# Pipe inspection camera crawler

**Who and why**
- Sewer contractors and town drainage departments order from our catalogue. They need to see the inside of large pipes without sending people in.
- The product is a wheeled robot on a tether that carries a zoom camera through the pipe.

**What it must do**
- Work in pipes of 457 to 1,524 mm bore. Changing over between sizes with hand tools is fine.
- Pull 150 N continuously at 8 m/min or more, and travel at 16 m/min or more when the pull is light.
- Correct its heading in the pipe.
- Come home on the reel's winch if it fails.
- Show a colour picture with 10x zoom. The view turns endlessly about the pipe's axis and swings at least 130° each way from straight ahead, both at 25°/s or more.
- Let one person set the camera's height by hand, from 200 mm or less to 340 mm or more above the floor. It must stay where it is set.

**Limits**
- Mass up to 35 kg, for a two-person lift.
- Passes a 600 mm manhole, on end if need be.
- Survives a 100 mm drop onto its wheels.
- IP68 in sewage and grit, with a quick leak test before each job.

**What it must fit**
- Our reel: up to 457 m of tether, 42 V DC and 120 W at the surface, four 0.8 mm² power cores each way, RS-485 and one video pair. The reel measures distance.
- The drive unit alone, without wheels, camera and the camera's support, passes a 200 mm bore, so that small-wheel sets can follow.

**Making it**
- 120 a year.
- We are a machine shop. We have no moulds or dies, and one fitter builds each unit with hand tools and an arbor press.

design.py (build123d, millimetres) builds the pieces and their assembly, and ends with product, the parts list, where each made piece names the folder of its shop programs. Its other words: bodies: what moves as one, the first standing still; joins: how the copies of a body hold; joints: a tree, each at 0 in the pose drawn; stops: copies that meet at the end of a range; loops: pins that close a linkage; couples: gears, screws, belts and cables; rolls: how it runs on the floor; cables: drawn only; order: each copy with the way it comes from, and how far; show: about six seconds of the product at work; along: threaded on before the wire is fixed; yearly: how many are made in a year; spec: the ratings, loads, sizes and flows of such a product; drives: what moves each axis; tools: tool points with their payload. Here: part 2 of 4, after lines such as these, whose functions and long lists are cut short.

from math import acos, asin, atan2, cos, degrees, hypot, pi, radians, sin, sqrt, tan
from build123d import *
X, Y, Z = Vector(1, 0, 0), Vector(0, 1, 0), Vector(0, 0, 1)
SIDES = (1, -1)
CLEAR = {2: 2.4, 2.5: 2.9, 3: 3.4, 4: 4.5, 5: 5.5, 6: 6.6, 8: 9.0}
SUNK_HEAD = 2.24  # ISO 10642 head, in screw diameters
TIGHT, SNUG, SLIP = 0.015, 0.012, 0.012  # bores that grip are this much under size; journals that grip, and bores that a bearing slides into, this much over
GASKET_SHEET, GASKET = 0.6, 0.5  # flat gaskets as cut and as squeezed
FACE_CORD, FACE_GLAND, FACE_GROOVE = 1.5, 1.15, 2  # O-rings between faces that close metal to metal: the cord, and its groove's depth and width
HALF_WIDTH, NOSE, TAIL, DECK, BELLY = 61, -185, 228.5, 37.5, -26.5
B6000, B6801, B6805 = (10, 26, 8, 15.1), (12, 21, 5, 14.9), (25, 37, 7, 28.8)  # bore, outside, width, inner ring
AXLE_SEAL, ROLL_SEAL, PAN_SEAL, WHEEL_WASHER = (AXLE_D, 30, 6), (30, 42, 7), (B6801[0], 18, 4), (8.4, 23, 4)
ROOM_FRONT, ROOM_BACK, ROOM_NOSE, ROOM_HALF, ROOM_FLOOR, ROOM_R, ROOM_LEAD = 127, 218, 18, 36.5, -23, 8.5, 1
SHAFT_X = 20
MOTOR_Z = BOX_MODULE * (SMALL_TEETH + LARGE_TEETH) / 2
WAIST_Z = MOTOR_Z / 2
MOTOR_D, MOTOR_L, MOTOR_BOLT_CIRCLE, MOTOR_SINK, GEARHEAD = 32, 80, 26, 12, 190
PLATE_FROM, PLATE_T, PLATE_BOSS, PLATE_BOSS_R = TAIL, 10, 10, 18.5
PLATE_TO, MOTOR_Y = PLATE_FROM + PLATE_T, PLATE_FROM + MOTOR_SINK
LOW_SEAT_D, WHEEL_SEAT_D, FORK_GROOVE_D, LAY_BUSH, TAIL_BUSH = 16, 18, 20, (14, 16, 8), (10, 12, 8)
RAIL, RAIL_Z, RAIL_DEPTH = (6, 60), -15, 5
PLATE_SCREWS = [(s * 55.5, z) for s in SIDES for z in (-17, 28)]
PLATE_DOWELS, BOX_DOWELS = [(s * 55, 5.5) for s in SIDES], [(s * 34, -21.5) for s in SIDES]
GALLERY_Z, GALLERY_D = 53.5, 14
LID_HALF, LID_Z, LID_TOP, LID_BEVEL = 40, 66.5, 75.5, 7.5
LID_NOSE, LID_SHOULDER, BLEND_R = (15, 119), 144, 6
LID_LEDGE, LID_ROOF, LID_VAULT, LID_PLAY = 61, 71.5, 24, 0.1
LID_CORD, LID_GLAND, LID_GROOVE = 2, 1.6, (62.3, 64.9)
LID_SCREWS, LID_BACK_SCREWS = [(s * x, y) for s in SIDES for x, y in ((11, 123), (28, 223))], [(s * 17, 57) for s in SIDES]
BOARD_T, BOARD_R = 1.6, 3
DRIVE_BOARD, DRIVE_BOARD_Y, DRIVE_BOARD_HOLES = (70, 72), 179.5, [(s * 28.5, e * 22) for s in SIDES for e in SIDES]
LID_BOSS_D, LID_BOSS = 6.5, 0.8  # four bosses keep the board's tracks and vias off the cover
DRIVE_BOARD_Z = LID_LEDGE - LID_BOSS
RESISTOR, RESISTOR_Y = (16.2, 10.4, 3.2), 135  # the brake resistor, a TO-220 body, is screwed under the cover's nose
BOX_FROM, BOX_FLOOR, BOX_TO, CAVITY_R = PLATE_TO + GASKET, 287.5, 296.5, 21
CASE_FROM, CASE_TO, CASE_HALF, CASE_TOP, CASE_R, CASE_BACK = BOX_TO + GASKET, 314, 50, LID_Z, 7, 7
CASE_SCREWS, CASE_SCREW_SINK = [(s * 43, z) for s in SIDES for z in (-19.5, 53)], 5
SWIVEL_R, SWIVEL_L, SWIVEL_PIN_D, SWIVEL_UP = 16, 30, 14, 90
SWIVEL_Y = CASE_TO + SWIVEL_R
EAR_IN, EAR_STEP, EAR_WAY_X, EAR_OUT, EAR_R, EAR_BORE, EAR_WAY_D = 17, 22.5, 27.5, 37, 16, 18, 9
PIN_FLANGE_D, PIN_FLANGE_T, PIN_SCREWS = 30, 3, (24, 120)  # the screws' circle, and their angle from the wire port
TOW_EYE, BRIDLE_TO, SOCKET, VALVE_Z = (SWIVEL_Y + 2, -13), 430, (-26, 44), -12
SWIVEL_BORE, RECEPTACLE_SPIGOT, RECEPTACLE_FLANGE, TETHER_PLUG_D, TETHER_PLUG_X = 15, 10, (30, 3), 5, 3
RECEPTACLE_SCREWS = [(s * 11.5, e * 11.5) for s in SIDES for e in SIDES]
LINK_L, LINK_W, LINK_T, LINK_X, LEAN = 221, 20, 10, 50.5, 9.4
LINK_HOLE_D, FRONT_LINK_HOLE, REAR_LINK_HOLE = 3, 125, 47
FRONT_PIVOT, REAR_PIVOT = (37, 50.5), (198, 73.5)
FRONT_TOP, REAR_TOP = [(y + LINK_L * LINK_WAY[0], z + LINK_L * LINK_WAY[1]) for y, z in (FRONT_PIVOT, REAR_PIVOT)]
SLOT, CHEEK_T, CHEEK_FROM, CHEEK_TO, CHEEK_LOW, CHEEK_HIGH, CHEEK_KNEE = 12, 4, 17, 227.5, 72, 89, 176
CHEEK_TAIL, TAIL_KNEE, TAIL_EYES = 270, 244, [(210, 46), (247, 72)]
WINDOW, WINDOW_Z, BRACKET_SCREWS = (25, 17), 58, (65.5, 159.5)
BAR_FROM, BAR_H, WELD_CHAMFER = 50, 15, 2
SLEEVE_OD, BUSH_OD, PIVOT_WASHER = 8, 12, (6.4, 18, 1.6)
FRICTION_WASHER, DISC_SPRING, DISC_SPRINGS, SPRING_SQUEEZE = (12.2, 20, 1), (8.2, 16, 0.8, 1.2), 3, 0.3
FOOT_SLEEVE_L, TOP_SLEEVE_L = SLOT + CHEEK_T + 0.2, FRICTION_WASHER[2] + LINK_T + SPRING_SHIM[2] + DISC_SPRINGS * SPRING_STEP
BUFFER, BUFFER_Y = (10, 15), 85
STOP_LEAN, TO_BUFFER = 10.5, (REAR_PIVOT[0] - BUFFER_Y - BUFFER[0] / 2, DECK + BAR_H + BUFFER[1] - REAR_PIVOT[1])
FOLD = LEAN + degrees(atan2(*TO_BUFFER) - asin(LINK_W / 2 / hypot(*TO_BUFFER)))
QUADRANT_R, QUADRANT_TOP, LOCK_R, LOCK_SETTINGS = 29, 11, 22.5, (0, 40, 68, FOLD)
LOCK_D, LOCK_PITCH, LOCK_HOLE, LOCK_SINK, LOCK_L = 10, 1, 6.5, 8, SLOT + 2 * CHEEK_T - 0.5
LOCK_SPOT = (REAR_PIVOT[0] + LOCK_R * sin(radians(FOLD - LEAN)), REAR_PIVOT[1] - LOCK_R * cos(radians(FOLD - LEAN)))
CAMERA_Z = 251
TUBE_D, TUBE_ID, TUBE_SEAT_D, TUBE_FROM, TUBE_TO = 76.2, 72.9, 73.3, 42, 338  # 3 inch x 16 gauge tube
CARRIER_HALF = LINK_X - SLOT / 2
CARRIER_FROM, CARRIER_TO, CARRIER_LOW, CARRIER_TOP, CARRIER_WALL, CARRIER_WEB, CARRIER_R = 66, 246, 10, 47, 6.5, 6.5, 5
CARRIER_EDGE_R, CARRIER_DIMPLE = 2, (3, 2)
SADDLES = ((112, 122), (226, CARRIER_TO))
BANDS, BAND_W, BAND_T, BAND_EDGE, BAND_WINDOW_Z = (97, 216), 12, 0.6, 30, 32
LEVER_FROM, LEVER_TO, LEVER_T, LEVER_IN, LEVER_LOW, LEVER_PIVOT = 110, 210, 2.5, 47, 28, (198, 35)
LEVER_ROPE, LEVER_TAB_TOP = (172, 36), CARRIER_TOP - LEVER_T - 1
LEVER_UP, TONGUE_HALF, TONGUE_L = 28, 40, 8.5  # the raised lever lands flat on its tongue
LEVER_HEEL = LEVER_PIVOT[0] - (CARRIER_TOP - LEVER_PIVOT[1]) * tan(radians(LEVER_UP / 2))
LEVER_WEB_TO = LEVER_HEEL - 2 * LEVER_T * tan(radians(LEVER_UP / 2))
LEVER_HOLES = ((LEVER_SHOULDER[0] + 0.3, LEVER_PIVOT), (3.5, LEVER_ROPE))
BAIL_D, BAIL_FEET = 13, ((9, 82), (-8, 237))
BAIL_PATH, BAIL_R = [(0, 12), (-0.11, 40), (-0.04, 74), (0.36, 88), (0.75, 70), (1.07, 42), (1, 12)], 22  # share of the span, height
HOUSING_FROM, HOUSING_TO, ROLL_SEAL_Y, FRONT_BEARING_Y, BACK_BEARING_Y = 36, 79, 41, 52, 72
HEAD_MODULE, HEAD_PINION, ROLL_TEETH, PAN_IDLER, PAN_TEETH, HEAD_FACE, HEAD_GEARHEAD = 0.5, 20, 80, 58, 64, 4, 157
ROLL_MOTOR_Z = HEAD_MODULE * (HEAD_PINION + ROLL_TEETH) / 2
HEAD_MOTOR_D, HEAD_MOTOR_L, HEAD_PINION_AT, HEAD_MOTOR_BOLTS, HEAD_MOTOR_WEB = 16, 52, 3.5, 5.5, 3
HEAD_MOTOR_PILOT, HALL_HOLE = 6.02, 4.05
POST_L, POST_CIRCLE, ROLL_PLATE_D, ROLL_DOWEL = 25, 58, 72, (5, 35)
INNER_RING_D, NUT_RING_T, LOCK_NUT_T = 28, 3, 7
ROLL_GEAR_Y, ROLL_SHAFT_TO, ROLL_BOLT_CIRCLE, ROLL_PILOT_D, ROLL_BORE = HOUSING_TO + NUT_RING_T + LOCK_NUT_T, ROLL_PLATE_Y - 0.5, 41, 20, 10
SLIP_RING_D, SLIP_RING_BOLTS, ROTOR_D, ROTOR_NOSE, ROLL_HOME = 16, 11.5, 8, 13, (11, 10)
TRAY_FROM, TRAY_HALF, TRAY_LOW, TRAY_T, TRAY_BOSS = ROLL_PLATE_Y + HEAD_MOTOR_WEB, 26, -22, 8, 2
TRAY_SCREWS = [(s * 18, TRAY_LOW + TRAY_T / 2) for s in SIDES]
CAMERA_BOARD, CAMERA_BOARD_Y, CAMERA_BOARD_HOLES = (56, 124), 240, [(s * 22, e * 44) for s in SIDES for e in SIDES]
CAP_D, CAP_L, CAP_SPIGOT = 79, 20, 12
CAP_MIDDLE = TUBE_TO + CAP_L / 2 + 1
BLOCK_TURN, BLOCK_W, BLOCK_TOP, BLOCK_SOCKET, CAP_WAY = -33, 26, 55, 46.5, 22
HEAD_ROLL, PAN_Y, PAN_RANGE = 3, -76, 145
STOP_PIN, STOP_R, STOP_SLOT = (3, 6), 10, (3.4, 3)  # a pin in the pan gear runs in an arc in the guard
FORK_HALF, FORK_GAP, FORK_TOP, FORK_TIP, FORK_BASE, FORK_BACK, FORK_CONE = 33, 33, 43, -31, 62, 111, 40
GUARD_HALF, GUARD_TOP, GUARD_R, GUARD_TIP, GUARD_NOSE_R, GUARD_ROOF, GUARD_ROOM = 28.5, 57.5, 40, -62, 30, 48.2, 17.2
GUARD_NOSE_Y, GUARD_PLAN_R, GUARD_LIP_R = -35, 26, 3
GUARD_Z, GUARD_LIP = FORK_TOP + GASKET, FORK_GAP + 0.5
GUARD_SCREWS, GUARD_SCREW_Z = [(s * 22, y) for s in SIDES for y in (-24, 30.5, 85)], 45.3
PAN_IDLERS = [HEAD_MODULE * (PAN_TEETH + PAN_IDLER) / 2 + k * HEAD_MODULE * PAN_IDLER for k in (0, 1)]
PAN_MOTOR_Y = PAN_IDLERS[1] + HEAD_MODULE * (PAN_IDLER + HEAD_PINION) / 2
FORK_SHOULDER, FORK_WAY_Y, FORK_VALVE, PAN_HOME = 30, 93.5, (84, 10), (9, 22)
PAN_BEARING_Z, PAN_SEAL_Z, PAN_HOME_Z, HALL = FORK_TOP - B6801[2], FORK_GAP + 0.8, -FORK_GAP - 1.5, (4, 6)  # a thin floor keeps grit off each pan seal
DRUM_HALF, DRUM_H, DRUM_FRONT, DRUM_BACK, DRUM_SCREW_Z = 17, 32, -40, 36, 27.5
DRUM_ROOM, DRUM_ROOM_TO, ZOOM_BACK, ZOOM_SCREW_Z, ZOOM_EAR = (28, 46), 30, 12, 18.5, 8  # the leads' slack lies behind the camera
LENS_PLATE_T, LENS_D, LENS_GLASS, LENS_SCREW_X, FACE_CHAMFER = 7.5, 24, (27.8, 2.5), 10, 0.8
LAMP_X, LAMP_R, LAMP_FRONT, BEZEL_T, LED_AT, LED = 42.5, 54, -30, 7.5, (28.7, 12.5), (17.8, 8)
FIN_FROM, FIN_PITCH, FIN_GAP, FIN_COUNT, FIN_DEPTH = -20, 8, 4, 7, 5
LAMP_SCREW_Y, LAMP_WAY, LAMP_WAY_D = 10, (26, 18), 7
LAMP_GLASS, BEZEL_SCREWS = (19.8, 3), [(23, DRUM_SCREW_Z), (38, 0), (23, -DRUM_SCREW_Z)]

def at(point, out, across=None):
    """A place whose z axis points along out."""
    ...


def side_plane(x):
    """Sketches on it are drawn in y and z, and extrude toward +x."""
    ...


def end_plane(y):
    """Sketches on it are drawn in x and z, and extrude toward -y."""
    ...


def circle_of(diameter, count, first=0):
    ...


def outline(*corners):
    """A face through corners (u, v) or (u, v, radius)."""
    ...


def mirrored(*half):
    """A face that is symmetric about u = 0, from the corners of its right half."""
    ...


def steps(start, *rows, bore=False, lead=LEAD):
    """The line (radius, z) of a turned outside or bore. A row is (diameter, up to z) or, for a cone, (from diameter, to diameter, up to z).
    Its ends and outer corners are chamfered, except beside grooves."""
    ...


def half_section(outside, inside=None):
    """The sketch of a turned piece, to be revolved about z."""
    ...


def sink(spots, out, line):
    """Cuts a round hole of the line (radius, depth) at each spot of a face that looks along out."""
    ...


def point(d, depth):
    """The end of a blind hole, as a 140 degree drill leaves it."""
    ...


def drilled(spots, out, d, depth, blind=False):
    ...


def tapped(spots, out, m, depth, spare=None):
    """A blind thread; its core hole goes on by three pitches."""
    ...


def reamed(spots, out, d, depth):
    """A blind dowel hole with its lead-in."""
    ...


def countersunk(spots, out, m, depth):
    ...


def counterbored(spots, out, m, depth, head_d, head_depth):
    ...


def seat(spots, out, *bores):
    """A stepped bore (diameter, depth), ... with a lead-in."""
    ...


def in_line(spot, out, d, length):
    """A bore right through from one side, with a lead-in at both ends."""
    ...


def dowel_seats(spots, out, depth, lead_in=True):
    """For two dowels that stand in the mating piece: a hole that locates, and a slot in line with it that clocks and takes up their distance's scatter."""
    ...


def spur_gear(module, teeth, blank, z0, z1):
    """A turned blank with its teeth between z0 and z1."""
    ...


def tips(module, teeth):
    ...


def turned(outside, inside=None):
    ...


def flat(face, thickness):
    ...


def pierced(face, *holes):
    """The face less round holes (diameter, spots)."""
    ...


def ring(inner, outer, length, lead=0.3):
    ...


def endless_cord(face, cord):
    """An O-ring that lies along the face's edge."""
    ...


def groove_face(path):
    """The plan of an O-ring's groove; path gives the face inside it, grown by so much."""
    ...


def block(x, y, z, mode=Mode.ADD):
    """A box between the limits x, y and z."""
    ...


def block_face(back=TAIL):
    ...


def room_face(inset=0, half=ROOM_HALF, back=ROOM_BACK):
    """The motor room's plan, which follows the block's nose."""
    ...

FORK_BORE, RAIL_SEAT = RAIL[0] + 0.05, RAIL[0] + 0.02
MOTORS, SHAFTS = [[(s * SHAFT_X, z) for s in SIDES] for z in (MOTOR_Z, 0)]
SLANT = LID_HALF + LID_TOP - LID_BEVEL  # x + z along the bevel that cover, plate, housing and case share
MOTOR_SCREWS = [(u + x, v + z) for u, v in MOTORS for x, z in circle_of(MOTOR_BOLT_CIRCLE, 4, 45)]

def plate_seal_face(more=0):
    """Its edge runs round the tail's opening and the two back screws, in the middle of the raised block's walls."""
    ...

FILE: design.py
def make_motor_plate():
    valley = 6.5
    rise = sqrt((PLATE_BOSS_R + valley) ** 2 - SHAFT_X**2)
    with BuildSketch() as boss:
        with Locations(*MOTORS):
            Circle(PLATE_BOSS_R)
        add(outline((-SHAFT_X, MOTOR_Z), (0, MOTOR_Z - rise), (SHAFT_X, MOTOR_Z), (0, MOTOR_Z + rise)))
        with Locations(*[(0, MOTOR_Z + s * rise) for s in SIDES]):
            Circle(valley, mode=Mode.SUBTRACT)
    with BuildPart() as plate:  # it closes metal to metal on the tail, which fixes the pinion shafts' end float
        extrude(end_plane(PLATE_FROM) * mirrored((HALF_WIDTH, BELLY), (HALF_WIDTH, DECK), (CASE_HALF, DECK, 5.5), (CASE_HALF, SLANT - CASE_HALF), (LID_HALF - LID_BEVEL, LID_TOP)), PLATE_T, dir=Y)
        extrude(end_plane(PLATE_TO) * boss.sketch, PLATE_BOSS, dir=Y)
        extrude(end_plane(PLATE_FROM) * groove_face(plate_seal_face), FACE_GLAND, dir=Y, mode=Mode.SUBTRACT)
        reamed([(0, PLATE_TO, RAIL_Z)], Y, RAIL[0], RAIL_DEPTH)
        seat([(x, PLATE_FROM, z) for x, z in SHAFTS], -Y, (B6801[1] + SLIP, B6801[2]), (17, PLATE_T))
        seat([(x, PLATE_FROM, z) for x, z in MOTORS], -Y, (MOTOR_D + 0.03, MOTOR_SINK), (LAY_BUSH[1] - TIGHT, PLATE_T + PLATE_BOSS))
        dowel_seats([(x, PLATE_FROM, z) for x, z in PLATE_DOWELS], -Y, PLATE_T)
        dowel_seats([(x, PLATE_FROM, z) for x, z in BOX_DOWELS], -Y, PLATE_T, lead_in=False)  # the dowels' own chamfers lead in, and the gasket keeps its land
        countersunk([(x, PLATE_TO + PLATE_BOSS, z) for x, z in MOTOR_SCREWS], Y, 3, PLATE_TO + PLATE_BOSS - MOTOR_Y)
        countersunk([(x, PLATE_TO, z) for x, z in LID_BACK_SCREWS], Y, 4, PLATE_T)
        for d, spots in ((CLEAR[5], PLATE_SCREWS), (5, CASE_SCREWS), (10, [(0, WAIST_Z)]), (GALLERY_D + 1, [(0, GALLERY_Z)])):
            drilled([(x, PLATE_TO, z) for x, z in spots], Y, d, PLATE_T)
    return plate.part


def case_face():
    return mirrored((CASE_HALF, BELLY, CASE_R), (CASE_HALF, SLANT - CASE_HALF, 3), (SLANT - CASE_TOP, CASE_TOP, 3))


def pocket_face():
    """The gear case's wiring pocket, and the window of the gaskets on both ends of the gear housing."""
    return mirrored((29, -21.5, ROOM_R), (44.5, -6, ROOM_R), (44.5, 38, ROOM_R), (21, 61.5, ROOM_R))


def make_case_gasket():
    return flat(pierced(case_face() - pocket_face(), (CLEAR[5], CASE_SCREWS), (4.2, BOX_DOWELS)), GASKET_SHEET)


def make_gear_housing():
    length = BOX_TO - BOX_FROM
    with BuildPart() as housing:
        extrude(end_plane(BOX_FROM) * case_face(), length, dir=Y)
        with BuildSketch(end_plane(BOX_FLOOR)):
            with Locations(*[(s * SHAFT_X, WAIST_Z) for s in SIDES]):
                SlotCenterToCenter(MOTOR_Z, 2 * CAVITY_R, rotation=90)
            add(mirrored((SHAFT_X, -CAVITY_R), (SHAFT_X, MOTOR_Z + CAVITY_R / 2)))
        extrude(amount=length, mode=Mode.SUBTRACT)
        for bush, spots in ((LAY_BUSH, MOTORS), (TAIL_BUSH, SHAFTS)):
            seat([(x, BOX_FLOOR, z) for x, z in spots], -Y, (bush[1] - TIGHT, BOX_TO - BOX_FLOOR))
        seat([(0, BOX_FLOOR, RAIL_Z)], -Y, (RAIL_SEAT, BOX_TO - BOX_FLOOR))
        # The leads pass the gears in a closed gallery
        for d, spots in ((GALLERY_D, [(0, GALLERY_Z)]), (CLEAR[5], CASE_SCREWS)):
            drilled([(x, BOX_FROM, z) for x, z in spots], -Y, d, length)
        reamed([(x, BOX_FROM, z) for x, z in BOX_DOWELS], -Y, 4, 7)
    return housing.part


PIN_SCREW_SPOTS = [(PIN_SCREWS[0] / 2 * cos(radians(PIN_SCREWS[1])), s * PIN_SCREWS[0] / 2 * sin(radians(PIN_SCREWS[1]))) for s in SIDES]  # forward, and up or down


def make_gear_case():
    floor, end = CASE_TO - CASE_BACK, SWIVEL_Y + EAR_R
    ear = outline((CASE_TO, BELLY), (end, BELLY, 10), (end, WAIST_Z + EAR_R, EAR_R - 1), (CASE_TO, WAIST_Z + EAR_R))
    with BuildPart() as case:
        extrude(end_plane(CASE_FROM) * case_face(), CASE_TO - CASE_FROM, dir=Y)
        extrude(end_plane(CASE_FROM) * pocket_face(), floor - CASE_FROM, dir=Y, mode=Mode.SUBTRACT)
        for s in SIDES:
            extrude(side_plane(s * EAR_IN) * ear, EAR_OUT - EAR_IN, dir=s * X)
            drilled([(s * EAR_OUT, *TOW_EYE)], s * X, 8.5, EAR_OUT - EAR_IN)  # eyes for the tow bridle
            drilled([(s * EAR_WAY_X, floor, WAIST_Z)], -Y, EAR_WAY_D, SWIVEL_Y - floor)
            seat([(s * EAR_OUT, SWIVEL_Y, WAIST_Z)], s * X, (EAR_BORE, EAR_OUT - EAR_STEP))
            tapped([(s * EAR_OUT, SWIVEL_Y - u, WAIST_Z + v) for u, v in PIN_SCREW_SPOTS], s * X, 3, 8.5)
        in_line((EAR_STEP, SWIVEL_Y, WAIST_Z), X, SWIVEL_PIN_D, 2 * EAR_STEP)
        counterbored([(x, CASE_TO, z) for x, z in CASE_SCREWS], Y, 5, CASE_TO - CASE_FROM, 9.5, CASE_SCREW_SINK)
        drilled([(SOCKET[0], floor, SOCKET[1])], -Y, 12, CASE_BACK)
        drilled([(0, CASE_TO, VALVE_Z)], Y, 6, CASE_BACK)
    return case.part


def make_tether_swivel():
    half, r = EAR_IN - 0.3, SWIVEL_R
    with BuildPart() as swivel:  # its square heel and its back stop it on the gear case, level and upright
        extrude(side_plane(0) * outline((-r, -r), (SWIVEL_L, -r, 1), (SWIVEL_L, r, 1), (-r, r, r)), half, both=True)
        gland = SWIVEL_BORE / 2 + FACE_GROOVE
        sink([(0, SWIVEL_L, 0)], Y, [(gland, 0), (gland, FACE_GLAND), (SWIVEL_BORE / 2, FACE_GLAND), *point(SWIVEL_BORE, SWIVEL_L + SWIVEL_BORE / 2)])
        tapped([(x, SWIVEL_L, z) for x, z in RECEPTACLE_SCREWS], Y, 3, 8)
        in_line((half, 0, 0), X, SWIVEL_PIN_D, 2 * half)
    return swivel.part


# The pin slides in and is clocked by its flange. It is sealed in the swivel and on both sides of the ear's wire way; its two small O-rings pass that way in the wider bore, untouched.
PIN_FROM, PIN_GROOVES, PIN_GROOVE_W, PIN_GLAND = 8, (11, 18.5, 33.5), 2, 1.2
PIN_PLAY = {SWIVEL_PIN_D: 0.04, EAR_BORE: 0.08}  # it bears in the smaller bore
PIN_ROWS = [row for d, z in zip((SWIVEL_PIN_D, SWIVEL_PIN_D, EAR_BORE), PIN_GROOVES) for row in ((d - PIN_PLAY[d], z), (d - 2 * PIN_GLAND, z + PIN_GROOVE_W))]
SWIVEL_PIN = (steps(PIN_FROM, *PIN_ROWS[:4], (SWIVEL_PIN_D - PIN_PLAY[SWIVEL_PIN_D], EAR_STEP + 0.3), *PIN_ROWS[4:], (EAR_BORE - PIN_PLAY[EAR_BORE], EAR_OUT), (PIN_FLANGE_D, EAR_OUT + PIN_FLANGE_T)), None)
SWIVEL_PIN_WAY, SWIVEL_PIN_PORT = (9, EAR_WAY_X + 4 - PIN_FROM), 8


def make_swivel_pin():
    with BuildPart() as pin:
        revolve(half_section(*SWIVEL_PIN), Axis.Z)
        drilled([(0, 0, PIN_FROM)], -Z, *SWIVEL_PIN_WAY, blind=True)
        drilled([(EAR_BORE, 0, EAR_WAY_X)], X, SWIVEL_PIN_PORT, EAR_BORE)
        drilled([(u, v, EAR_OUT + PIN_FLANGE_T) for u, v in PIN_SCREW_SPOTS], Z, CLEAR[3], PIN_FLANGE_T)
    return pin.part


def make_motor_cover():
    bosses = [(x, DRIVE_BOARD_Y + y, DRIVE_BOARD_Z) for x, y in DRIVE_BOARD_HOLES]
    with BuildPart() as lid:  # its plug seals sideways, by one endless O-ring, so the screws only hold it in
        extrude(Pos(0, 0, LID_Z) * block_face(TAIL - 0.5), LID_TOP - LID_Z, dir=Z)
        extrude(end_plane(TAIL) * mirrored((LID_HALF, 0), (LID_HALF, LID_TOP - LID_BEVEL), (LID_HALF - LID_BEVEL, LID_TOP)), TAIL, mode=Mode.INTERSECT)
        for inset, z0, z1 in ((LID_PLAY, LID_GROOVE[1], LID_Z), (LID_GLAND, *LID_GROOVE), (LID_PLAY, LID_LEDGE, LID_GROOVE[0])):
            extrude(Pos(0, 0, z0) * room_face(inset), z1 - z0, dir=Z)
        extrude(Pos(0, 0, LID_LEDGE) * mirrored((LID_VAULT, LID_SHOULDER - 2, 6.5), (LID_VAULT, ROOM_BACK - 5, 6.5)), LID_ROOF - LID_LEDGE, dir=Z, mode=Mode.SUBTRACT)
        with Locations(*bosses):
            Cylinder(LID_BOSS_D / 2, LID_BOSS, align=(Align.CENTER, Align.CENTER, Align.MIN))
        drilled([(x, y, LID_TOP) for x, y in LID_SCREWS], Z, CLEAR[4], LID_TOP - LID_Z)
        tapped(bosses + [(0, RESISTOR_Y, LID_LEDGE)], -Z, 3, 6)
    return lid.part


def make_cover_gasket():
    return endless_cord(room_face(LID_GLAND / 2), LID_CORD)


def board(size, holes):
    return flat(pierced(mirrored((size[0] / 2, -size[1] / 2, BOARD_R), (size[0] / 2, size[1] / 2, BOARD_R)), (3.2, holes)), BOARD_T)


def make_drive_board():
    return board(DRIVE_BOARD, DRIVE_BOARD_HOLES)


# Lift

def cheek_face(*end):
    with BuildSketch() as cheek:
        add(outline((CHEEK_FROM, DECK), *end, (CHEEK_KNEE, CHEEK_HIGH, 30), (CHEEK_FROM, CHEEK_LOW, 11)))
        with Locations(*[(y, WINDOW_Z) for y in BRACKET_SCREWS]):
            RectangleRounded(*WINDOW, 4, mode=Mode.SUBTRACT)
    return cheek.sketch


def outer_cheek_face():
    face = cheek_face((CHEEK_TAIL, DECK, 4), (CHEEK_TAIL, WINDOW_Z, 25), (TAIL_KNEE, CHEEK_HIGH, 20))
    return pierced(face, (SLEEVE_OD, [FRONT_PIVOT, REAR_PIVOT]), (8, TAIL_EYES))


def make_outer_cheek():
    return flat(outer_cheek_face(), CHEEK_T)


def make_lock_cheek():
    return flat(pierced(outer_cheek_face(), (LOCK_D, [LOCK_SPOT])), CHEEK_T)


def make_inner_cheek():
    face = cheek_face((CHEEK_TO, DECK), (CHEEK_TO, CHEEK_HIGH, 10))
    return flat(pierced(face, (6, [FRONT_PIVOT, REAR_PIVOT]), (LOCK_HOLE, [LOCK_SPOT])), CHEEK_T)


BAR_TO = REAR_PIVOT[0] - LINK_W / 2 / cos(radians(STOP_LEAN)) - (REAR_PIVOT[1] - DECK - BAR_H / 2) * tan(radians(STOP_LEAN))
BUFFER_THREAD = 8


def make_bracket_bar():
    lean = BAR_H / 2 * tan(radians(STOP_LEAN))
    with BuildPart() as bar:  # its slanted end stops the rear link's quadrant just past the top setting
        extrude(side_plane(0) * outline((BAR_FROM, 0), (BAR_TO - lean, 0), (BAR_TO + lean, BAR_H), (BAR_FROM, BAR_H)), SLOT / 2, both=True)
        extrude(end_plane(BAR_FROM) * mirrored((SLOT / 2 - WELD_CHAMFER, 0), (SLOT / 2, WELD_CHAMFER), (SLOT / 2, BAR_H)), CHEEK_TO, dir=Y, mode=Mode.INTERSECT)
        drilled([(0, y, BAR_H) for y in BRACKET_SCREWS], Z, CLEAR[5], BAR_H)
        tapped([(0, BUFFER_Y, BAR_H)], Z, 4, BUFFER_THREAD)
    return bar.part


LINK_EYES, LINK_HOLE_DEPTH = [(0, 0), (0, LINK_L)], 5
LOCK_HOLES = [(LOCK_R * sin(radians(FOLD - angle)), -LOCK_R * cos(radians(FOLD - angle))) for angle in LOCK_SETTINGS]


def link_face():
    half = LINK_W / 2
    return mirrored((half, -half, half - 0.5), (half, LINK_L + half, half - 0.5))


def make_front_link():
    with BuildPart() as link:
        extrude(pierced(link_face(), (BUSH_OD, LINK_EYES)), LINK_T, dir=Z)
        drilled([(-LINK_W / 2, FRONT_LINK_HOLE, LINK_T / 2)], -X, LINK_HOLE_D, LINK_HOLE_DEPTH, blind=True)
    return link.part


def make_rear_link():
    with BuildSketch() as plan:
        Circle(QUADRANT_R)
        add(outline((-LINK_W / 2, -2 * QUADRANT_R), (2 * QUADRANT_R, -2 * QUADRANT_R), (2 * QUADRANT_R, QUADRANT_TOP), (-LINK_W / 2, QUADRANT_TOP)), mode=Mode.INTERSECT)
        add(link_face())
        fillet([v for v in plan.vertices() if v.Y < -LINK_W or v.X > 0 and abs(v.Y - QUADRANT_TOP) < 0.01], 2)
    with BuildPart() as link:
        extrude(pierced(plan.sketch, (BUSH_OD, LINK_EYES)), LINK_T, dir=Z)
        sink([(u, v, 0) for u, v in LOCK_HOLES], -Z, [(LOCK_SINK / 2, 0), (LOCK_HOLE / 2, (LOCK_SINK - LOCK_HOLE) / 2), (LOCK_HOLE / 2, LINK_T)])
        drilled([(-LINK_W / 2, REAR_LINK_HOLE, LINK_T / 2)], -X, LINK_HOLE_D, LINK_HOLE_DEPTH, blind=True)
    return link.part


# The lock screw's dog passes link and inner cheek, and its cone seats in the link
LOCK_DOG, LOCK_SEAT = LOCK_HOLE - 0.1, -CHEEK_T - (SLOT - LINK_T) / 2
LOCK_CONE_TO, LOCK_THREAD_TO, LOCK_HEAD = LOCK_SEAT + (LOCK_D - LOCK_SINK) / 2, 2, (28, 6, 11)
LOCK_SCREW = (steps(-LOCK_L, (LOCK_DOG, LOCK_SEAT - (LOCK_SINK - LOCK_DOG) / 2), (LOCK_DOG, LOCK_D, LOCK_CONE_TO), (LOCK_D, LOCK_THREAD_TO), (8.4, LOCK_THREAD_TO + 2), (LOCK_D, LOCK_HEAD[1]),
                    (LOCK_HEAD[0], LOCK_HEAD[2]), lead=0.8), None)


def make_lock_screw():
    return turned(*LOCK_SCREW)


def make_friction_washer():
    return ring(*FRICTION_WASHER, 0)


# A link's foot drops freely into the welded slot. Its sleeve goes in afterwards through the outer cheek, and is screwed against the inner cheek alone, so the slot's width does not matter.
# At the top the bush carries the friction washer and ends inside the link
LINK_BUSH, TOP_BUSH = [(steps(0.2, (BUSH_OD + 0.06, to), lead=0.4), steps(0.2, (SLEEVE_OD + 0.1, to), bore=True, lead=0.3)) for to in (SLOT - 0.2, FRICTION_WASHER[2] + LINK_T - 0.2)]
PIVOT_SLEEVE, TOP_SLEEVE = [(steps(0, (SLEEVE_OD - 0.04, length), lead=0.2), steps(0, (6.1, length), bore=True, lead=0)) for length in (FOOT_SLEEVE_L, TOP_SLEEVE_L)]


def make_link_bush():
    return turned(*LINK_BUSH)


def make_top_bush():
    return turned(*TOP_BUSH)


def make_pivot_sleeve():
    return turned(*PIVOT_SLEEVE)


def make_top_sleeve():
    return turned(*TOP_SLEEVE)


CARRIER_PIVOTS = [(y, z - CAMERA_Z) for y, z in (FRONT_TOP, REAR_TOP)]
CARRIER_DIMPLES = [(s * (CARRIER_HALF - CARRIER_WALL / 2), CARRIER_FROM, CARRIER_PIVOTS[0][1]) for s in SIDES]
CARRIER_BAYS, BAY_R = ((CARRIER_FROM - 20, SADDLES[0][0]), (SADDLES[0][1], SADDLES[1][0])), 8.5


def make_carrier():
    inner, roof = CARRIER_HALF - CARRIER_WALL, CARRIER_TOP - CARRIER_WEB
    bays = []
    for y0, y1 in CARRIER_BAYS:
        with BuildPart() as bay:
            extrude(mirrored((inner, y0, BAY_R), (inner, y1, BAY_R)), roof, dir=Z)
            fillet(bay.edges().group_by(Axis.Z)[-1], CARRIER_R)
        bays.append(bay.part)
    with BuildPart() as carrier:
        extrude(end_plane(CARRIER_FROM) * mirrored((CARRIER_HALF, CARRIER_LOW, CARRIER_EDGE_R), (CARRIER_HALF, CARRIER_TOP, CARRIER_EDGE_R)), CARRIER_TO - CARRIER_FROM, dir=Y)
        with BuildSketch(end_plane(CARRIER_TO)):
            Circle(TUBE_D / 2)
        extrude(amount=CARRIER_TO, mode=Mode.SUBTRACT)
        add(bays, mode=Mode.SUBTRACT)
        for s in SIDES:
            for y in BANDS:
                half = BAND_W / 2 + 1
                window = outline((y - half, BAND_WINDOW_Z, 3.5), (y + half, BAND_WINDOW_Z, 3.5), (y + half, CARRIER_TOP + 5), (y - half, CARRIER_TOP + 5))
                extrude(side_plane(s * BAND_EDGE) * window, CARRIER_HALF, dir=s * X, mode=Mode.SUBTRACT)
            drilled([(s * CARRIER_HALF, *CARRIER_PIVOTS[0])], s * X, 6, CARRIER_WALL + 1)
            tapped([(s * CARRIER_HALF, *CARRIER_PIVOTS[1])], s * X, 6, 9)
            drilled([(s * CARRIER_HALF, *LEVER_PIVOT)], s * X, 6, CARRIER_WALL + 3)
        drilled([(x, y, CARRIER_TOP) for x, y in BAIL_FEET], Z, 6, CARRIER_WEB + 4)
        drilled(CARRIER_DIMPLES, -Y, *CARRIER_DIMPLE, blind=True)
    return carrier.part


def make_lifting_lever():
    outer, top = LEVER_IN + LEVER_T, CARRIER_TOP + LEVER_T
    section = mirrored((outer, LEVER_LOW), (outer, top, 2 * LEVER_T)) - mirrored((LEVER_IN, LEVER_LOW - 1), (LEVER_IN, CARRIER_TOP, LEVER_T))
    tab = outline((LEVER_WEB_TO, LEVER_LOW), (LEVER_TO, LEVER_LOW, 3), (LEVER_TO, LEVER_TAB_TOP, 3), (LEVER_WEB_TO, LEVER_TAB_TOP))
    along, up = cos(radians(LEVER_UP)), sin(radians(LEVER_UP))
    tip = (LEVER_HEEL + TONGUE_L * along, CARRIER_TOP + TONGUE_L * up)
    tongue = outline((LEVER_FROM, CARRIER_TOP), (LEVER_HEEL, CARRIER_TOP, 2 * LEVER_T), tip, (tip[0] - LEVER_T * up, tip[1] + LEVER_T * along),
                     ((LEVER_HEEL + LEVER_WEB_TO) / 2, top, LEVER_T), (LEVER_FROM, top))
    with BuildPart() as lever:
        extrude(end_plane(LEVER_FROM) * section, LEVER_WEB_TO - LEVER_FROM, dir=Y)
        extrude(side_plane(0) * tongue, TONGUE_HALF, both=True)
        for s in SIDES:
            extrude(side_plane(s * LEVER_IN) * tab, LEVER_T, dir=s * X)
            for d, hole in LEVER_HOLES:
                drilled([(s * outer, *hole)], s * X, d, LEVER_T)
    return lever.part


def make_band():
    r = TUBE_D / 2
    corner = hypot(BAND_EDGE, CARRIER_TOP)
    touch = atan2(CARRIER_TOP, BAND_EDGE) - acos(r / corner)
    with BuildPart() as band:
        with BuildSketch(end_plane(BAND_W / 2)):
            with BuildLine():
                ThreePointArc((r * cos(touch), r * sin(touch)), (0, -r), (-r * cos(touch), r * sin(touch)))
                Polyline((-r * cos(touch), r * sin(touch)), (-BAND_EDGE, CARRIER_TOP), (BAND_EDGE, CARRIER_TOP), (r * cos(touch), r * sin(touch)))
            loop = make_face()
            offset(amount=BAND_T)
            add(loop, mode=Mode.SUBTRACT)
        extrude(amount=BAND_W)
        block((8, 26), (-BAND_W / 2, BAND_W / 2), (CARRIER_TOP + 0.1, CARRIER_TOP + 4))
        with Locations(at((6, 0, CARRIER_TOP + 6), X)):  # worm housing and screw head
            Cylinder(4.8, 22, align=(Align.CENTER, Align.CENTER, Align.MIN))
        with BuildSketch(side_plane(28)):
            with Locations((0, CARRIER_TOP + 6)):
                RegularPolygon(4, 6, major_radius=False)
        extrude(amount=5)
    return band.part


def make_bail():
    a, b = [Vector(x, y, 0) for x, y in BAIL_FEET]
    with BuildPart() as bail:
        with BuildLine():
            FilletPolyline(a + Z * 4, *[a + (b - a) * share + Z * height for share, height in BAIL_PATH], b + Z * 4, radius=BAIL_R)
        with BuildSketch(Plane(a + Z * 4, z_dir=Z)):
            Circle(BAIL_D / 2)
        sweep()
        with Locations(a, b):  # swivel studs
            Cylinder(BAIL_D / 2 + 0.5, 6, align=(Align.CENTER, Align.CENTER, Align.MIN))
            Cylinder(3, 6, align=(Align.CENTER, Align.CENTER, Align.MAX))
    return bail.part


# Camera tube; on turned pieces z runs to the rear and x points up

SPIGOT_D, SPIGOT_GROOVE_D = TUBE_SEAT_D - 0.06, 69.3
CAMERA_TUBE = (steps(TUBE_FROM, (TUBE_D, TUBE_TO), lead=0.3), steps(TUBE_FROM, (TUBE_SEAT_D, HOUSING_TO + 2), (TUBE_ID, TUBE_TO - CAP_SPIGOT - 2), (TUBE_SEAT_D, TUBE_TO), bore=True))
FRONT_GROOVE_Y, BACK_GROOVE_Y, SPIGOT_GROOVE_W = TUBE_FROM + 5, TUBE_TO - 7.5, 3.4
ROLL_SEAL_TO, ROLL_FLANGE_D = ROLL_SEAL_Y + ROLL_SEAL[2], 52
ROLL_HOUSING = (steps(HOUSING_FROM, (TUBE_D, TUBE_FROM), (SPIGOT_D, FRONT_GROOVE_Y), (SPIGOT_GROOVE_D, FRONT_GROOVE_Y + SPIGOT_GROOVE_W), (SPIGOT_D, HOUSING_TO)),
                steps(HOUSING_FROM, (ROLL_FLANGE_D + 2, ROLL_SEAL_Y), (ROLL_SEAL[1] - TIGHT, ROLL_SEAL_TO), (B6805[1] - TIGHT, FRONT_BEARING_Y + B6805[2]), (33, BACK_BEARING_Y), (B6805[1] - TIGHT, HOUSING_TO), bore=True))
POSTS, ROLL_DOWELS, ROLL_DOWEL_DEPTH = circle_of(POST_CIRCLE, 3, 60), circle_of(POST_CIRCLE, 2, 90), ROLL_DOWEL[1] - POST_L - HEAD_MOTOR_WEB
FORK_FACE_Y, ROLL_FLANGE_T, LOCK_NUT_PITCH = PAN_Y + FORK_BACK, 5, 1.5
# The lock nut clamps one solid stack against the shaft's shoulder: inner ring, spacer, inner ring, nut ring. It stands clear of the outer rings.
ROLL_JOURNAL, ROLL_THREAD_FROM = (B6805[0] - 0.01, HOUSING_TO + 1), HOUSING_TO + NUT_RING_T + 0.5
ROLL_LAND, ROLL_CONE = (ROLL_SEAL[0], ROLL_SEAL_TO + 0.3), (ROLL_SEAL[0], 27.3, FRONT_BEARING_Y)  # DIN 3760: a 20 degree cone leads the seal's lip onto its land

ROLL_ROWS = ((ROLL_PILOT_D - 0.04, FORK_FACE_Y - 4), (17.6, FORK_FACE_Y - 2), (ROLL_PILOT_D - 0.04, FORK_FACE_Y), (ROLL_FLANGE_D, FORK_FACE_Y + ROLL_FLANGE_T), ROLL_LAND, ROLL_CONE,
             ROLL_JOURNAL, (22.8, ROLL_THREAD_FROM), (B6805[0], ROLL_GEAR_Y), (19.98, ROLL_SHAFT_TO))
ROLL_SHAFT = (steps(FORK_FACE_Y - 6, *ROLL_ROWS), steps(FORK_FACE_Y - 6, (ROLL_BORE, ROLL_SHAFT_TO), bore=True))
BEARING_SPACER, NUT_RING = [(steps(a, (INNER_RING_D, b), lead=0.2), steps(a, (B6805[0] + 0.1, b), bore=True, lead=0.3))
                            for a, b in ((FRONT_BEARING_Y + B6805[2], BACK_BEARING_Y), (HOUSING_TO, HOUSING_TO + NUT_RING_T))]
ROLL_SCREWS = circle_of(ROLL_BOLT_CIRCLE, 4, 45)
ROLL_SET_Y, ROLL_FLAT = ROLL_GEAR_Y + 4, 9.2
ROLL_VENT_D, ROLL_VENT_Y = 2.5, ROLL_GEAR_Y + 3  # opposite the set screw, a vent through shaft and hub leads the fill valve's air past the slip ring into the tube
ROLL_GEAR = (steps(ROLL_GEAR_Y, (32, ROLL_SHAFT_TO - HEAD_FACE), (tips(HEAD_MODULE, ROLL_TEETH), ROLL_SHAFT_TO), lead=0.3), steps(ROLL_GEAR_Y, (20, ROLL_SHAFT_TO), bore=True))
PINION_HUB_D, PINION_L, PINION_SCREW_Z, HEAD_SHAFT_D, HEAD_SHAFT_FLAT = 8.4, 8, 6, 3, 1.2
SMALL_PINION = (steps(0, (tips(HEAD_MODULE, HEAD_PINION), HEAD_FACE), (PINION_HUB_D, PINION_L), lead=0.2), steps(0, (HEAD_SHAFT_D + 0.02, PINION_L), bore=True, lead=0.3))


def make_camera_tube():
    return turned(*CAMERA_TUBE)


def make_roll_housing():
    with BuildPart() as housing:
        revolve(half_section(*ROLL_HOUSING), Axis.Z)
        tapped([(x, y, HOUSING_TO) for x, y in POSTS], Z, 4, 9)
        reamed([(x, y, HOUSING_TO) for x, y in ROLL_DOWELS], Z, ROLL_DOWEL[0], ROLL_DOWEL_DEPTH)
    return housing.part


def make_bearing_spacer():
    return turned(*BEARING_SPACER)


def make_nut_ring():
    return turned(*NUT_RING)


def make_roll_shaft():
    with BuildPart() as shaft:
        revolve(half_section(*ROLL_SHAFT), Axis.Z)
        countersunk([(x, y, FORK_FACE_Y + ROLL_FLANGE_T) for x, y in ROLL_SCREWS], Z, 4, ROLL_FLANGE_T)
        block((ROLL_FLAT, 12), (-9, 9), (ROLL_SET_Y - 3, ROLL_SET_Y + 3), Mode.SUBTRACT)
        drilled([(-10, 0, ROLL_VENT_Y)], -X, ROLL_VENT_D, 10)
    return shaft.part


def make_roll_gear():
    with BuildPart() as gear:
        add(spur_gear(HEAD_MODULE, ROLL_TEETH, ROLL_GEAR, ROLL_SHAFT_TO - HEAD_FACE, ROLL_SHAFT_TO))
        drilled([(16, 0, ROLL_SET_Y)], X, 4, 16)
        drilled([(-16, 0, ROLL_VENT_Y)], -X, ROLL_VENT_D, 16)
        drilled([(*ROLL_HOME, ROLL_SHAFT_TO)], Z, 3.05, 2)
    return gear.part


def make_head_pinion():
    with BuildPart() as pinion:
        add(spur_gear(HEAD_MODULE, HEAD_PINION, SMALL_PINION, 0, HEAD_FACE))
        drilled([(PINION_HUB_D / 2, 0, PINION_SCREW_Z)], X, 2, PINION_HUB_D / 2)
    return pinion.part


ROLL_MOTOR_SCREWS = [(ROLL_MOTOR_Z, s * HEAD_MOTOR_BOLTS) for s in SIDES]
SLIP_RING_SCREWS = [(0, s * SLIP_RING_BOLTS) for s in SIDES]
SLIP_RING_SEAT, ROLL_DOWEL_HOLE = SLIP_RING_D + 0.05, ROLL_DOWEL[0] + 0.01


def make_roll_plate():
    t = HEAD_MOTOR_WEB
    with BuildPart() as plate:  # two dowels in the roll housing set the gears' centres and the slip ring's axis
        Cylinder(ROLL_PLATE_D / 2, t, align=(Align.CENTER, Align.CENTER, Align.MIN))
        for d, spots in ((SLIP_RING_SEAT, [(0, 0)]), (HEAD_MOTOR_PILOT, [(ROLL_MOTOR_Z, 0)]), (ROLL_DOWEL_HOLE, ROLL_DOWELS), (CLEAR[4], POSTS), (2.5, SLIP_RING_SCREWS), (HALL_HOLE, [ROLL_HOME])):
            drilled([(x, y, t) for x, y in spots], Z, d, t)
        countersunk([(x, y, 0) for x, y in ROLL_MOTOR_SCREWS], -Z, 2, t)
        countersunk([(z, x, 0) for x, z in TRAY_SCREWS], -Z, 3, t)
    return plate.part


def make_board_tray():
    end, top = TUBE_TO - CAP_SPIGOT - 0.3, TRAY_LOW + TRAY_T
    with BuildPart() as tray:  # also the tie rod: it ends short of the cap, so the cap screws (0.5 N m) clamp the tube between cap and roll housing
        block((-TRAY_HALF, TRAY_HALF), (TRAY_FROM, end), (TRAY_LOW, top))
        with Locations(*[(x, CAMERA_BOARD_Y + y, top) for x, y in CAMERA_BOARD_HOLES]):
            Cylinder(3.5, TRAY_BOSS, align=(Align.CENTER, Align.CENTER, Align.MIN))
        extrude(mirrored((17, TRAY_FROM + 18, 8), (17, end - 18, 8)), 2 * TRAY_LOW, dir=Z, mode=Mode.SUBTRACT)
        drilled([(x, CAMERA_BOARD_Y + y, top + TRAY_BOSS) for x, y in CAMERA_BOARD_HOLES], Z, 3, TRAY_T + TRAY_BOSS)
        tapped([(x, TRAY_FROM, z) for x, z in TRAY_SCREWS], -Y, 3, 9)
        tapped([(x, end, z) for x, z in TRAY_SCREWS], Y, 4, 11)
    return tray.part


def make_camera_board():
    return board(CAMERA_BOARD, CAMERA_BOARD_HOLES)


CAP_SCREW_SINK, CAP_CHAMFER = 5, 2
CAP_HOLLOW, CAP_HOLLOW_AT = (48, 26), (5, 3)  # clear of the screws; the lead turns in it


def make_rear_cap():
    """Its x axis runs out through the connector block."""
    inner, back = TUBE_TO - CAP_SPIGOT, TUBE_TO + CAP_L
    turn = radians(BLOCK_TURN)
    screws = [(z * cos(turn) + x * sin(turn), x * cos(turn) - z * sin(turn), back) for x, z in TRAY_SCREWS]
    with BuildPart() as cap:
        with BuildSketch(Plane.XY.offset(TUBE_TO)) as plan:
            Circle(CAP_D / 2)
            add(outline((0, -BLOCK_W / 2), (BLOCK_TOP, -BLOCK_W / 2, 4), (BLOCK_TOP, BLOCK_W / 2, 4), (0, BLOCK_W / 2)))
            fillet([v for v in plan.vertices() if abs(hypot(v.X, v.Y) - CAP_D / 2) < 0.01], 6.5)
        extrude(amount=CAP_L)
        chamfer(cap.edges().group_by(Axis.Z)[-1], CAP_CHAMFER)
        revolve(half_section(steps(inner, (SPIGOT_D, BACK_GROOVE_Y), (SPIGOT_GROOVE_D, BACK_GROOVE_Y + SPIGOT_GROOVE_W), (SPIGOT_D, TUBE_TO + 1))), Axis.Z)
        counterbored(screws, Z, 4, back - inner, 9.5, CAP_SCREW_SINK)
        sink([(BLOCK_TOP, 0, CAP_MIDDLE)], X, [(5, 0), (5, 5), (4.5, 5), *point(9, BLOCK_TOP - CAP_WAY + 3)])
        drilled([(*CAP_HOLLOW_AT, inner)], -Z, *CAP_HOLLOW)
        sink([(BLOCK_SOCKET, 0, TUBE_TO)], -Z, [(5, 0), (5, 6), (4.5, 6), *point(9, CAP_MIDDLE - TUBE_TO + 1)])
    return cap.part


# Fork head

def head_envelope(*line):
    """A body of revolution about the roll axis."""
    return Solid.revolve(outline((0, line[0][1]), *line, (0, line[-1][1])), 360, Axis.Y)


BACK_CONE = ((GUARD_TOP + 5, 2 * GUARD_TIP), (GUARD_TOP + 5, FORK_BACK - (GUARD_TOP + 5 - FORK_CONE)), (FORK_CONE, FORK_BACK))


def make_fork():
    with BuildPart() as fork:
        extrude(end_plane(FORK_TIP) * mirrored((GUARD_HALF, -FORK_TOP), (FORK_HALF, -FORK_SHOULDER), (FORK_HALF, FORK_SHOULDER), (GUARD_HALF, FORK_TOP)), FORK_BACK - FORK_TIP, dir=Y)
        add(head_envelope(*BACK_CONE), mode=Mode.INTERSECT)
        extrude(side_plane(0) * outline((2 * FORK_TIP, -FORK_GAP), (FORK_BASE, -FORK_GAP, 5.5), (FORK_BASE, FORK_GAP, 5.5), (2 * FORK_TIP, FORK_GAP)), FORK_HALF, both=True, mode=Mode.SUBTRACT)
        for s in SIDES:
            seat([(0, 0, s * FORK_TOP)], s * Z, (B6801[1] - TIGHT, B6801[2]))
            seat([(0, 0, s * PAN_BEARING_Z)], s * Z, (PAN_SEAL[1] - TIGHT, PAN_BEARING_Z - PAN_SEAL_Z), (PAN_SEAL[0] + 0.5, PAN_BEARING_Z - FORK_GAP))
            drilled([(x, y, s * FORK_TOP) for x, y in GUARD_SCREWS if y < FORK_BASE], s * Z, 3, FORK_TOP - FORK_GAP)
            tapped([(x, y, s * FORK_TOP) for x, y in GUARD_SCREWS if y > FORK_BASE], s * Z, 3, 7.5)
        # Pan motor well, idler dowels and wire way
        drilled([(0, PAN_MOTOR_Y, -FORK_TOP)], -Z, HEAD_MOTOR_D + 1, 2 * FORK_TOP - HEAD_MOTOR_WEB)
        drilled([(0, PAN_MOTOR_Y, FORK_TOP)], Z, HEAD_MOTOR_PILOT, HEAD_MOTOR_WEB)
        countersunk([(s * HEAD_MOTOR_BOLTS, PAN_MOTOR_Y, FORK_TOP) for s in SIDES], Z, 2, HEAD_MOTOR_WEB)
        reamed([(0, y, FORK_TOP) for y in PAN_IDLERS], Z, 3, 3.5)
        drilled([(0, FORK_WAY_Y, -FORK_TOP)], -Z, 9, FORK_TOP + 6, blind=True)
        seat([(0, FORK_BACK, 0)], Y, (ROLL_PILOT_D, 6.5), (ROLL_BORE, FORK_BACK - FORK_WAY_Y + 1))
        tapped([(x, FORK_BACK, z) for x, z in ROLL_SCREWS], Y, 4, 8.5)
        drilled([(*PAN_HOME, -FORK_TOP)], -Z, HALL_HOLE, FORK_TOP + PAN_HOME_Z)
        sink([(FORK_HALF, *FORK_VALVE)], X, [(6.5, 0), (6.5, 2), (3, 2), (3, 10), (2.625, 10), (2.625, FORK_HALF - 3)])
    return fork.part


def guard_room():
    return outline((-GUARD_ROOM, -GUARD_ROOM, 12), (GUARD_ROOM, -GUARD_ROOM, 12), (GUARD_ROOM, PAN_MOTOR_Y - 6, 8), (7, FORK_WAY_Y + 5.5, 5.5), (-7, FORK_WAY_Y + 5.5, 5.5), (-GUARD_ROOM, PAN_MOTOR_Y - 6, 8))


STOP_HALF = PAN_RANGE - degrees((STOP_SLOT[0] - STOP_PIN[0]) / 2 / STOP_R)  # from the slot's middle to the centres of its ends


def make_guard():
    with BuildPart() as guard:
        extrude(Pos(0, 0, GUARD_LIP) * mirrored((GUARD_HALF, GUARD_TIP, GUARD_PLAN_R), (GUARD_HALF, FORK_BACK - 5)), GUARD_TOP + 1 - GUARD_LIP, dir=Z)
        fillet(guard.edges().group_by(Axis.Z)[0].sort_by(Axis.Y)[:-1], GUARD_LIP_R)
        add(Pos(0, 0, GUARD_TOP - GUARD_R) * head_envelope((GUARD_R, GUARD_NOSE_Y - GUARD_NOSE_R, GUARD_NOSE_R), (GUARD_R, FORK_BACK)), mode=Mode.INTERSECT)
        add(head_envelope(*BACK_CONE), mode=Mode.INTERSECT)
        block((-FORK_HALF, FORK_HALF), (FORK_TIP - 0.2, FORK_BACK), (0, GUARD_Z), Mode.SUBTRACT)
        extrude(Pos(0, 0, GUARD_Z) * guard_room(), GUARD_ROOF - GUARD_Z, dir=Z, mode=Mode.SUBTRACT)
        with BuildSketch(Plane.XY.offset(GUARD_ROOF)):
            with BuildLine(mode=Mode.PRIVATE) as sweep_of_pin:
                CenterArc((0, 0), STOP_R, -90 - STOP_HALF, 2 * STOP_HALF)
            SlotArc(sweep_of_pin.wire(), STOP_SLOT[0])
        extrude(amount=STOP_SLOT[1], mode=Mode.SUBTRACT)
        drilled([(0, PAN_MOTOR_Y, GUARD_ROOF)], -Z, PINION_HUB_D + 2, PINION_L - HEAD_FACE)
        counterbored([(x, y, GUARD_TOP) for x, y in GUARD_SCREWS], Z, 3, GUARD_TOP - GUARD_Z, 6, GUARD_TOP - GUARD_SCREW_Z)
    return guard.part


def make_guard_gasket():
    plate = mirrored((GUARD_HALF, FORK_TIP), (GUARD_HALF, FORK_BACK - 12), (12, FORK_BACK - 5))
    return flat(pierced(plate - guard_room(), (CLEAR[3], GUARD_SCREWS)), GASKET_SHEET)


# A trunnion's spigot is fast in the drum, with one still O-ring
TRUNNION_FROM, TRUNNION_D, TRUNNION_BORE, TRUNNION_FLAT, TRUNNION_HUB_D = DRUM_ROOM[1] / 2 + 0.5, 10, 6, 4.4, 14.5
TRUNNION_GROOVE, TRUNNION_FLAT_SPAN = (DRUM_H - 2.3, DRUM_H - 0.9), (DRUM_SCREW_Z - 2.5, DRUM_SCREW_Z + 1.5)
TRUNNION_LAND = (PAN_SEAL[0] - 0.01, FORK_TOP)
TRUNNION_ROWS = ((TRUNNION_D - 0.02, TRUNNION_GROOVE[0]), (8.4, TRUNNION_GROOVE[1]), (TRUNNION_D - 0.02, DRUM_H - 0.4), (TRUNNION_D - 0.02, TRUNNION_LAND[0], PAN_SEAL_Z), TRUNNION_LAND)
PAN_GEAR_ROWS, TRUNNION_HEAD = ((TRUNNION_HUB_D, GUARD_Z), (tips(HEAD_MODULE, PAN_TEETH), GUARD_Z + HEAD_FACE)), (TRUNNION_HUB_D, FORK_TOP + 1)
PAN_GEAR = (steps(TRUNNION_FROM, *TRUNNION_ROWS, *PAN_GEAR_ROWS, lead=0.3), None)
TRUNNION = (steps(TRUNNION_FROM, *TRUNNION_ROWS, TRUNNION_HEAD, lead=0.3), steps(TRUNNION_FROM, (TRUNNION_BORE, TRUNNION_HEAD[1]), bore=True))
PAN_IDLER_GEAR = (steps(FORK_TOP + 0.1, (8, GUARD_Z), (tips(HEAD_MODULE, PAN_IDLER), GUARD_Z + HEAD_FACE), (8, GUARD_ROOF - 0.2), lead=0.2), steps(FORK_TOP + 0.1, (3.05, GUARD_ROOF - 0.2), bore=True, lead=0.3))


def trunnion(blank):
    with BuildPart() as piece:
        add(blank)
        block((TRUNNION_FLAT, 9), (-9, 9), TRUNNION_FLAT_SPAN, Mode.SUBTRACT)
    return piece.part


def make_pan_gear():
    with BuildPart() as gear:
        add(trunnion(spur_gear(HEAD_MODULE, PAN_TEETH, PAN_GEAR, GUARD_Z, GUARD_Z + HEAD_FACE)))
        drilled([(0, -STOP_R, GUARD_Z + HEAD_FACE)], Z, STOP_PIN[0] - TIGHT, HEAD_FACE)
    return gear.part


def make_trunnion():
    return trunnion(turned(*TRUNNION))


def make_pan_idler():
    return spur_gear(HEAD_MODULE, PAN_IDLER, PAN_IDLER_GEAR, GUARD_Z, GUARD_Z + HEAD_FACE)


LENS_SCREWS = [(s * LENS_SCREW_X, e * DRUM_SCREW_Z) for s in SIDES for e in SIDES]
SET_SCREW_Z = DRUM_SCREW_Z - 0.5


def drum_face():
    return mirrored((DRUM_HALF, -DRUM_H, 1.5), (DRUM_HALF, DRUM_H, 1.5))


def drum_room():
    return mirrored((DRUM_ROOM[0] / 2, -DRUM_ROOM[1] / 2, 8.5), (DRUM_ROOM[0] / 2, DRUM_ROOM[1] / 2, 8.5))


def make_camera_housing():
    with BuildPart() as drum:
        extrude(end_plane(DRUM_FRONT) * drum_face(), DRUM_BACK - DRUM_FRONT, dir=Y)
        extrude(end_plane(DRUM_FRONT) * drum_room(), DRUM_ROOM_TO - DRUM_FRONT, dir=Y, mode=Mode.SUBTRACT)
        tapped([(x, DRUM_FRONT, z) for x, z in LENS_SCREWS], -Y, 3, 6)
        in_line((0, 0, DRUM_H), Z, TRUNNION_D, 2 * DRUM_H)
        for s in SIDES:
            drilled([(DRUM_HALF, 0, s * SET_SCREW_Z)], X, 3, DRUM_HALF)
            tapped([(s * DRUM_HALF, LAMP_SCREW_Y, e * DRUM_SCREW_Z) for e in SIDES], s * X, 3, 7.5)
            drilled([(s * DRUM_HALF, LAMP_WAY[1], 0)], s * X, LAMP_WAY_D, DRUM_HALF)
        drilled([(*PAN_HOME, -DRUM_H)], -Z, 3.05, 2)
    return drum.part


LENS_PLATE_Y = DRUM_FRONT - GASKET - LENS_PLATE_T


def make_lens_plate():
    with BuildPart() as plate:  # it carries the camera, which comes out with it
        extrude(drum_face(), LENS_PLATE_T, dir=Z)
        chamfer(plate.edges().group_by(Axis.Z)[-1], FACE_CHAMFER)
        tapped([(0, s * ZOOM_SCREW_Z, 0) for s in SIDES], -Z, 2.5, 4.8, spare=0.8)
        sink([(0, 0, LENS_PLATE_T)], Z, [(LENS_D / 2 + 3.5, 0), (LENS_D / 2, 3.5), (LENS_D / 2, LENS_PLATE_T)])
        drilled([(0, 0, 0)], -Z, LENS_GLASS[0] + 0.2, LENS_GLASS[1])
        counterbored([(x, z, LENS_PLATE_T) for x, z in LENS_SCREWS], Z, 3, LENS_PLATE_T, 6, 3)
    return plate.part


def make_lens_gasket():
    return flat(pierced(drum_face() - drum_room(), (CLEAR[3], LENS_SCREWS)), GASKET_SHEET)


def lamp_face():
    with BuildSketch() as lamp:
        with Locations((LAMP_X - LAMP_R, 0)):
            Circle(LAMP_R)
        add(outline((DRUM_HALF, -DRUM_H), (2 * LAMP_R, -DRUM_H), (2 * LAMP_R, DRUM_H), (DRUM_HALF, DRUM_H)), mode=Mode.INTERSECT)
    return lamp.sketch


LEDS = [(LED_AT[0], s * LED_AT[1]) for s in SIDES]
LAMP_SCREW_X = DRUM_HALF + 10


def make_lamp_housing():
    with BuildPart() as lamp:
        extrude(end_plane(LAMP_FRONT) * lamp_face(), DRUM_BACK - LAMP_FRONT, dir=Y)
        for k in range(FIN_COUNT):
            with BuildSketch(end_plane(FIN_FROM + k * FIN_PITCH)):
                with Locations((LAMP_X - LAMP_R, 0)):
                    Circle(LAMP_R + 1)
                    Circle(LAMP_R - FIN_DEPTH, mode=Mode.SUBTRACT)
            extrude(amount=-FIN_GAP, mode=Mode.SUBTRACT)
        drilled([(x, LAMP_FRONT, z) for x, z in LEDS], -Y, LED[0] + 0.2, LED[1])
        drilled([(LAMP_WAY[0], LAMP_FRONT, 0)], -Y, 10, LAMP_WAY[1] + 4 - LAMP_FRONT, blind=True)
        tapped([(x, LAMP_FRONT, z) for x, z in BEZEL_SCREWS], -Y, 2, 5.5)
        sink([(DRUM_HALF, LAMP_WAY[1], 0)], -X, [(6.3, 0), (6.3, FACE_GLAND), (LAMP_WAY_D / 2, FACE_GLAND), (LAMP_WAY_D / 2, LAMP_WAY[0] - DRUM_HALF)])
        drilled([(DRUM_HALF, 0, s * SET_SCREW_Z) for s in SIDES], -X, 7, FACE_GLAND)  # O-rings over the trunnions' set screws
        counterbored([(LAMP_X, LAMP_SCREW_Y, s * DRUM_SCREW_Z) for s in SIDES], X, 3, LAMP_X - DRUM_HALF, 6, LAMP_X - LAMP_SCREW_X)
    return lamp.part


WINDOW_SEAT = LAMP_GLASS[1] + 1.2


def make_lamp_bezel():
    with BuildPart() as bezel:
        extrude(lamp_face(), BEZEL_T, dir=Z)
        chamfer(bezel.edges().group_by(Axis.Z)[-1], FACE_CHAMFER)
        sink([(x, z, BEZEL_T) for x, z in LEDS], Z, [(10.5, 0), (8.5, 2), (8.5, BEZEL_T)])
        drilled([(x, z, 0) for x, z in LEDS], -Z, LAMP_GLASS[0] + 0.4, WINDOW_SEAT)
        countersunk([(x, z, BEZEL_T) for x, z in BEZEL_SCREWS], Z, 2, BEZEL_T)
    return bezel.part


def make_lamp_gasket():
    return flat(pierced(lamp_face(), (LED[0] + 0.2, LEDS), (CLEAR[2], BEZEL_SCREWS)), GASKET_SHEET)


# Bought parts

def socket(d_across, top, depth):
    with BuildSketch(Plane.XY.offset(top)) as key:
        RegularPolygon(d_across / 2, 6, major_radius=False)
    extrude(key.sketch, -depth, mode=Mode.SUBTRACT)


def screw(kind, m, length):
    """ISO 4762 cap, ISO 7380 button, ISO 10642 sunk, ISO 7045 pan or ISO 4026 set screw; the shank points to -z."""
    r, tip = m / 2, [(0, -length), (0.4 * m, -length), (m / 2, 0.1 * m - length)]
    cap = {2.5: 4.5, 3: 5.5, 4: 7, 5: 8.5, 6: 10, 8: 13}.get(m, 0) / 2
    head = {"cap": [(r, 0), (cap, 0), (cap, 0.9 * m), (cap - 0.1 * m, m), (0, m)],
            "button": [(r, 0), (0.875 * m, 0), (0.875 * m, 0.08 * m), (0.68 * m, 0.39 * m, 0.5 * m), (0.35 * m, 0.55 * m), (0, 0.55 * m)],
            "pan": [(r, 0), (0.93 * m, 0), (0.93 * m, 0.35 * m), (0.53 * m, 0.8 * m), (0, 0.8 * m)],
            "sunk": [(r, r - SUNK_HEAD * r), (SUNK_HEAD * r, 0), (0, 0)], "set": [(r, 0), (0, 0)]}[kind]
    with BuildPart() as piece:
        revolve(Plane.XZ * outline(*tip, *head), Axis.Z)
        socket({"cap": 0.8, "set": 0.5}.get(kind, 0.58) * m, head[-1][1], 0.4 * m)
    return piece.part


def bearing(sizes):
    """Inner and outer ring; the outer one takes in the balls and seals."""
    bore, outside, width, land = sizes
    return ring(bore, land, width, 0.3), ring(land + 0.5, outside, width, 0.3)


def needle_cup(bore, outside, width):
    """It takes in the needles and their cage."""
    return ring(bore + 0.04, outside, width, 0.4)
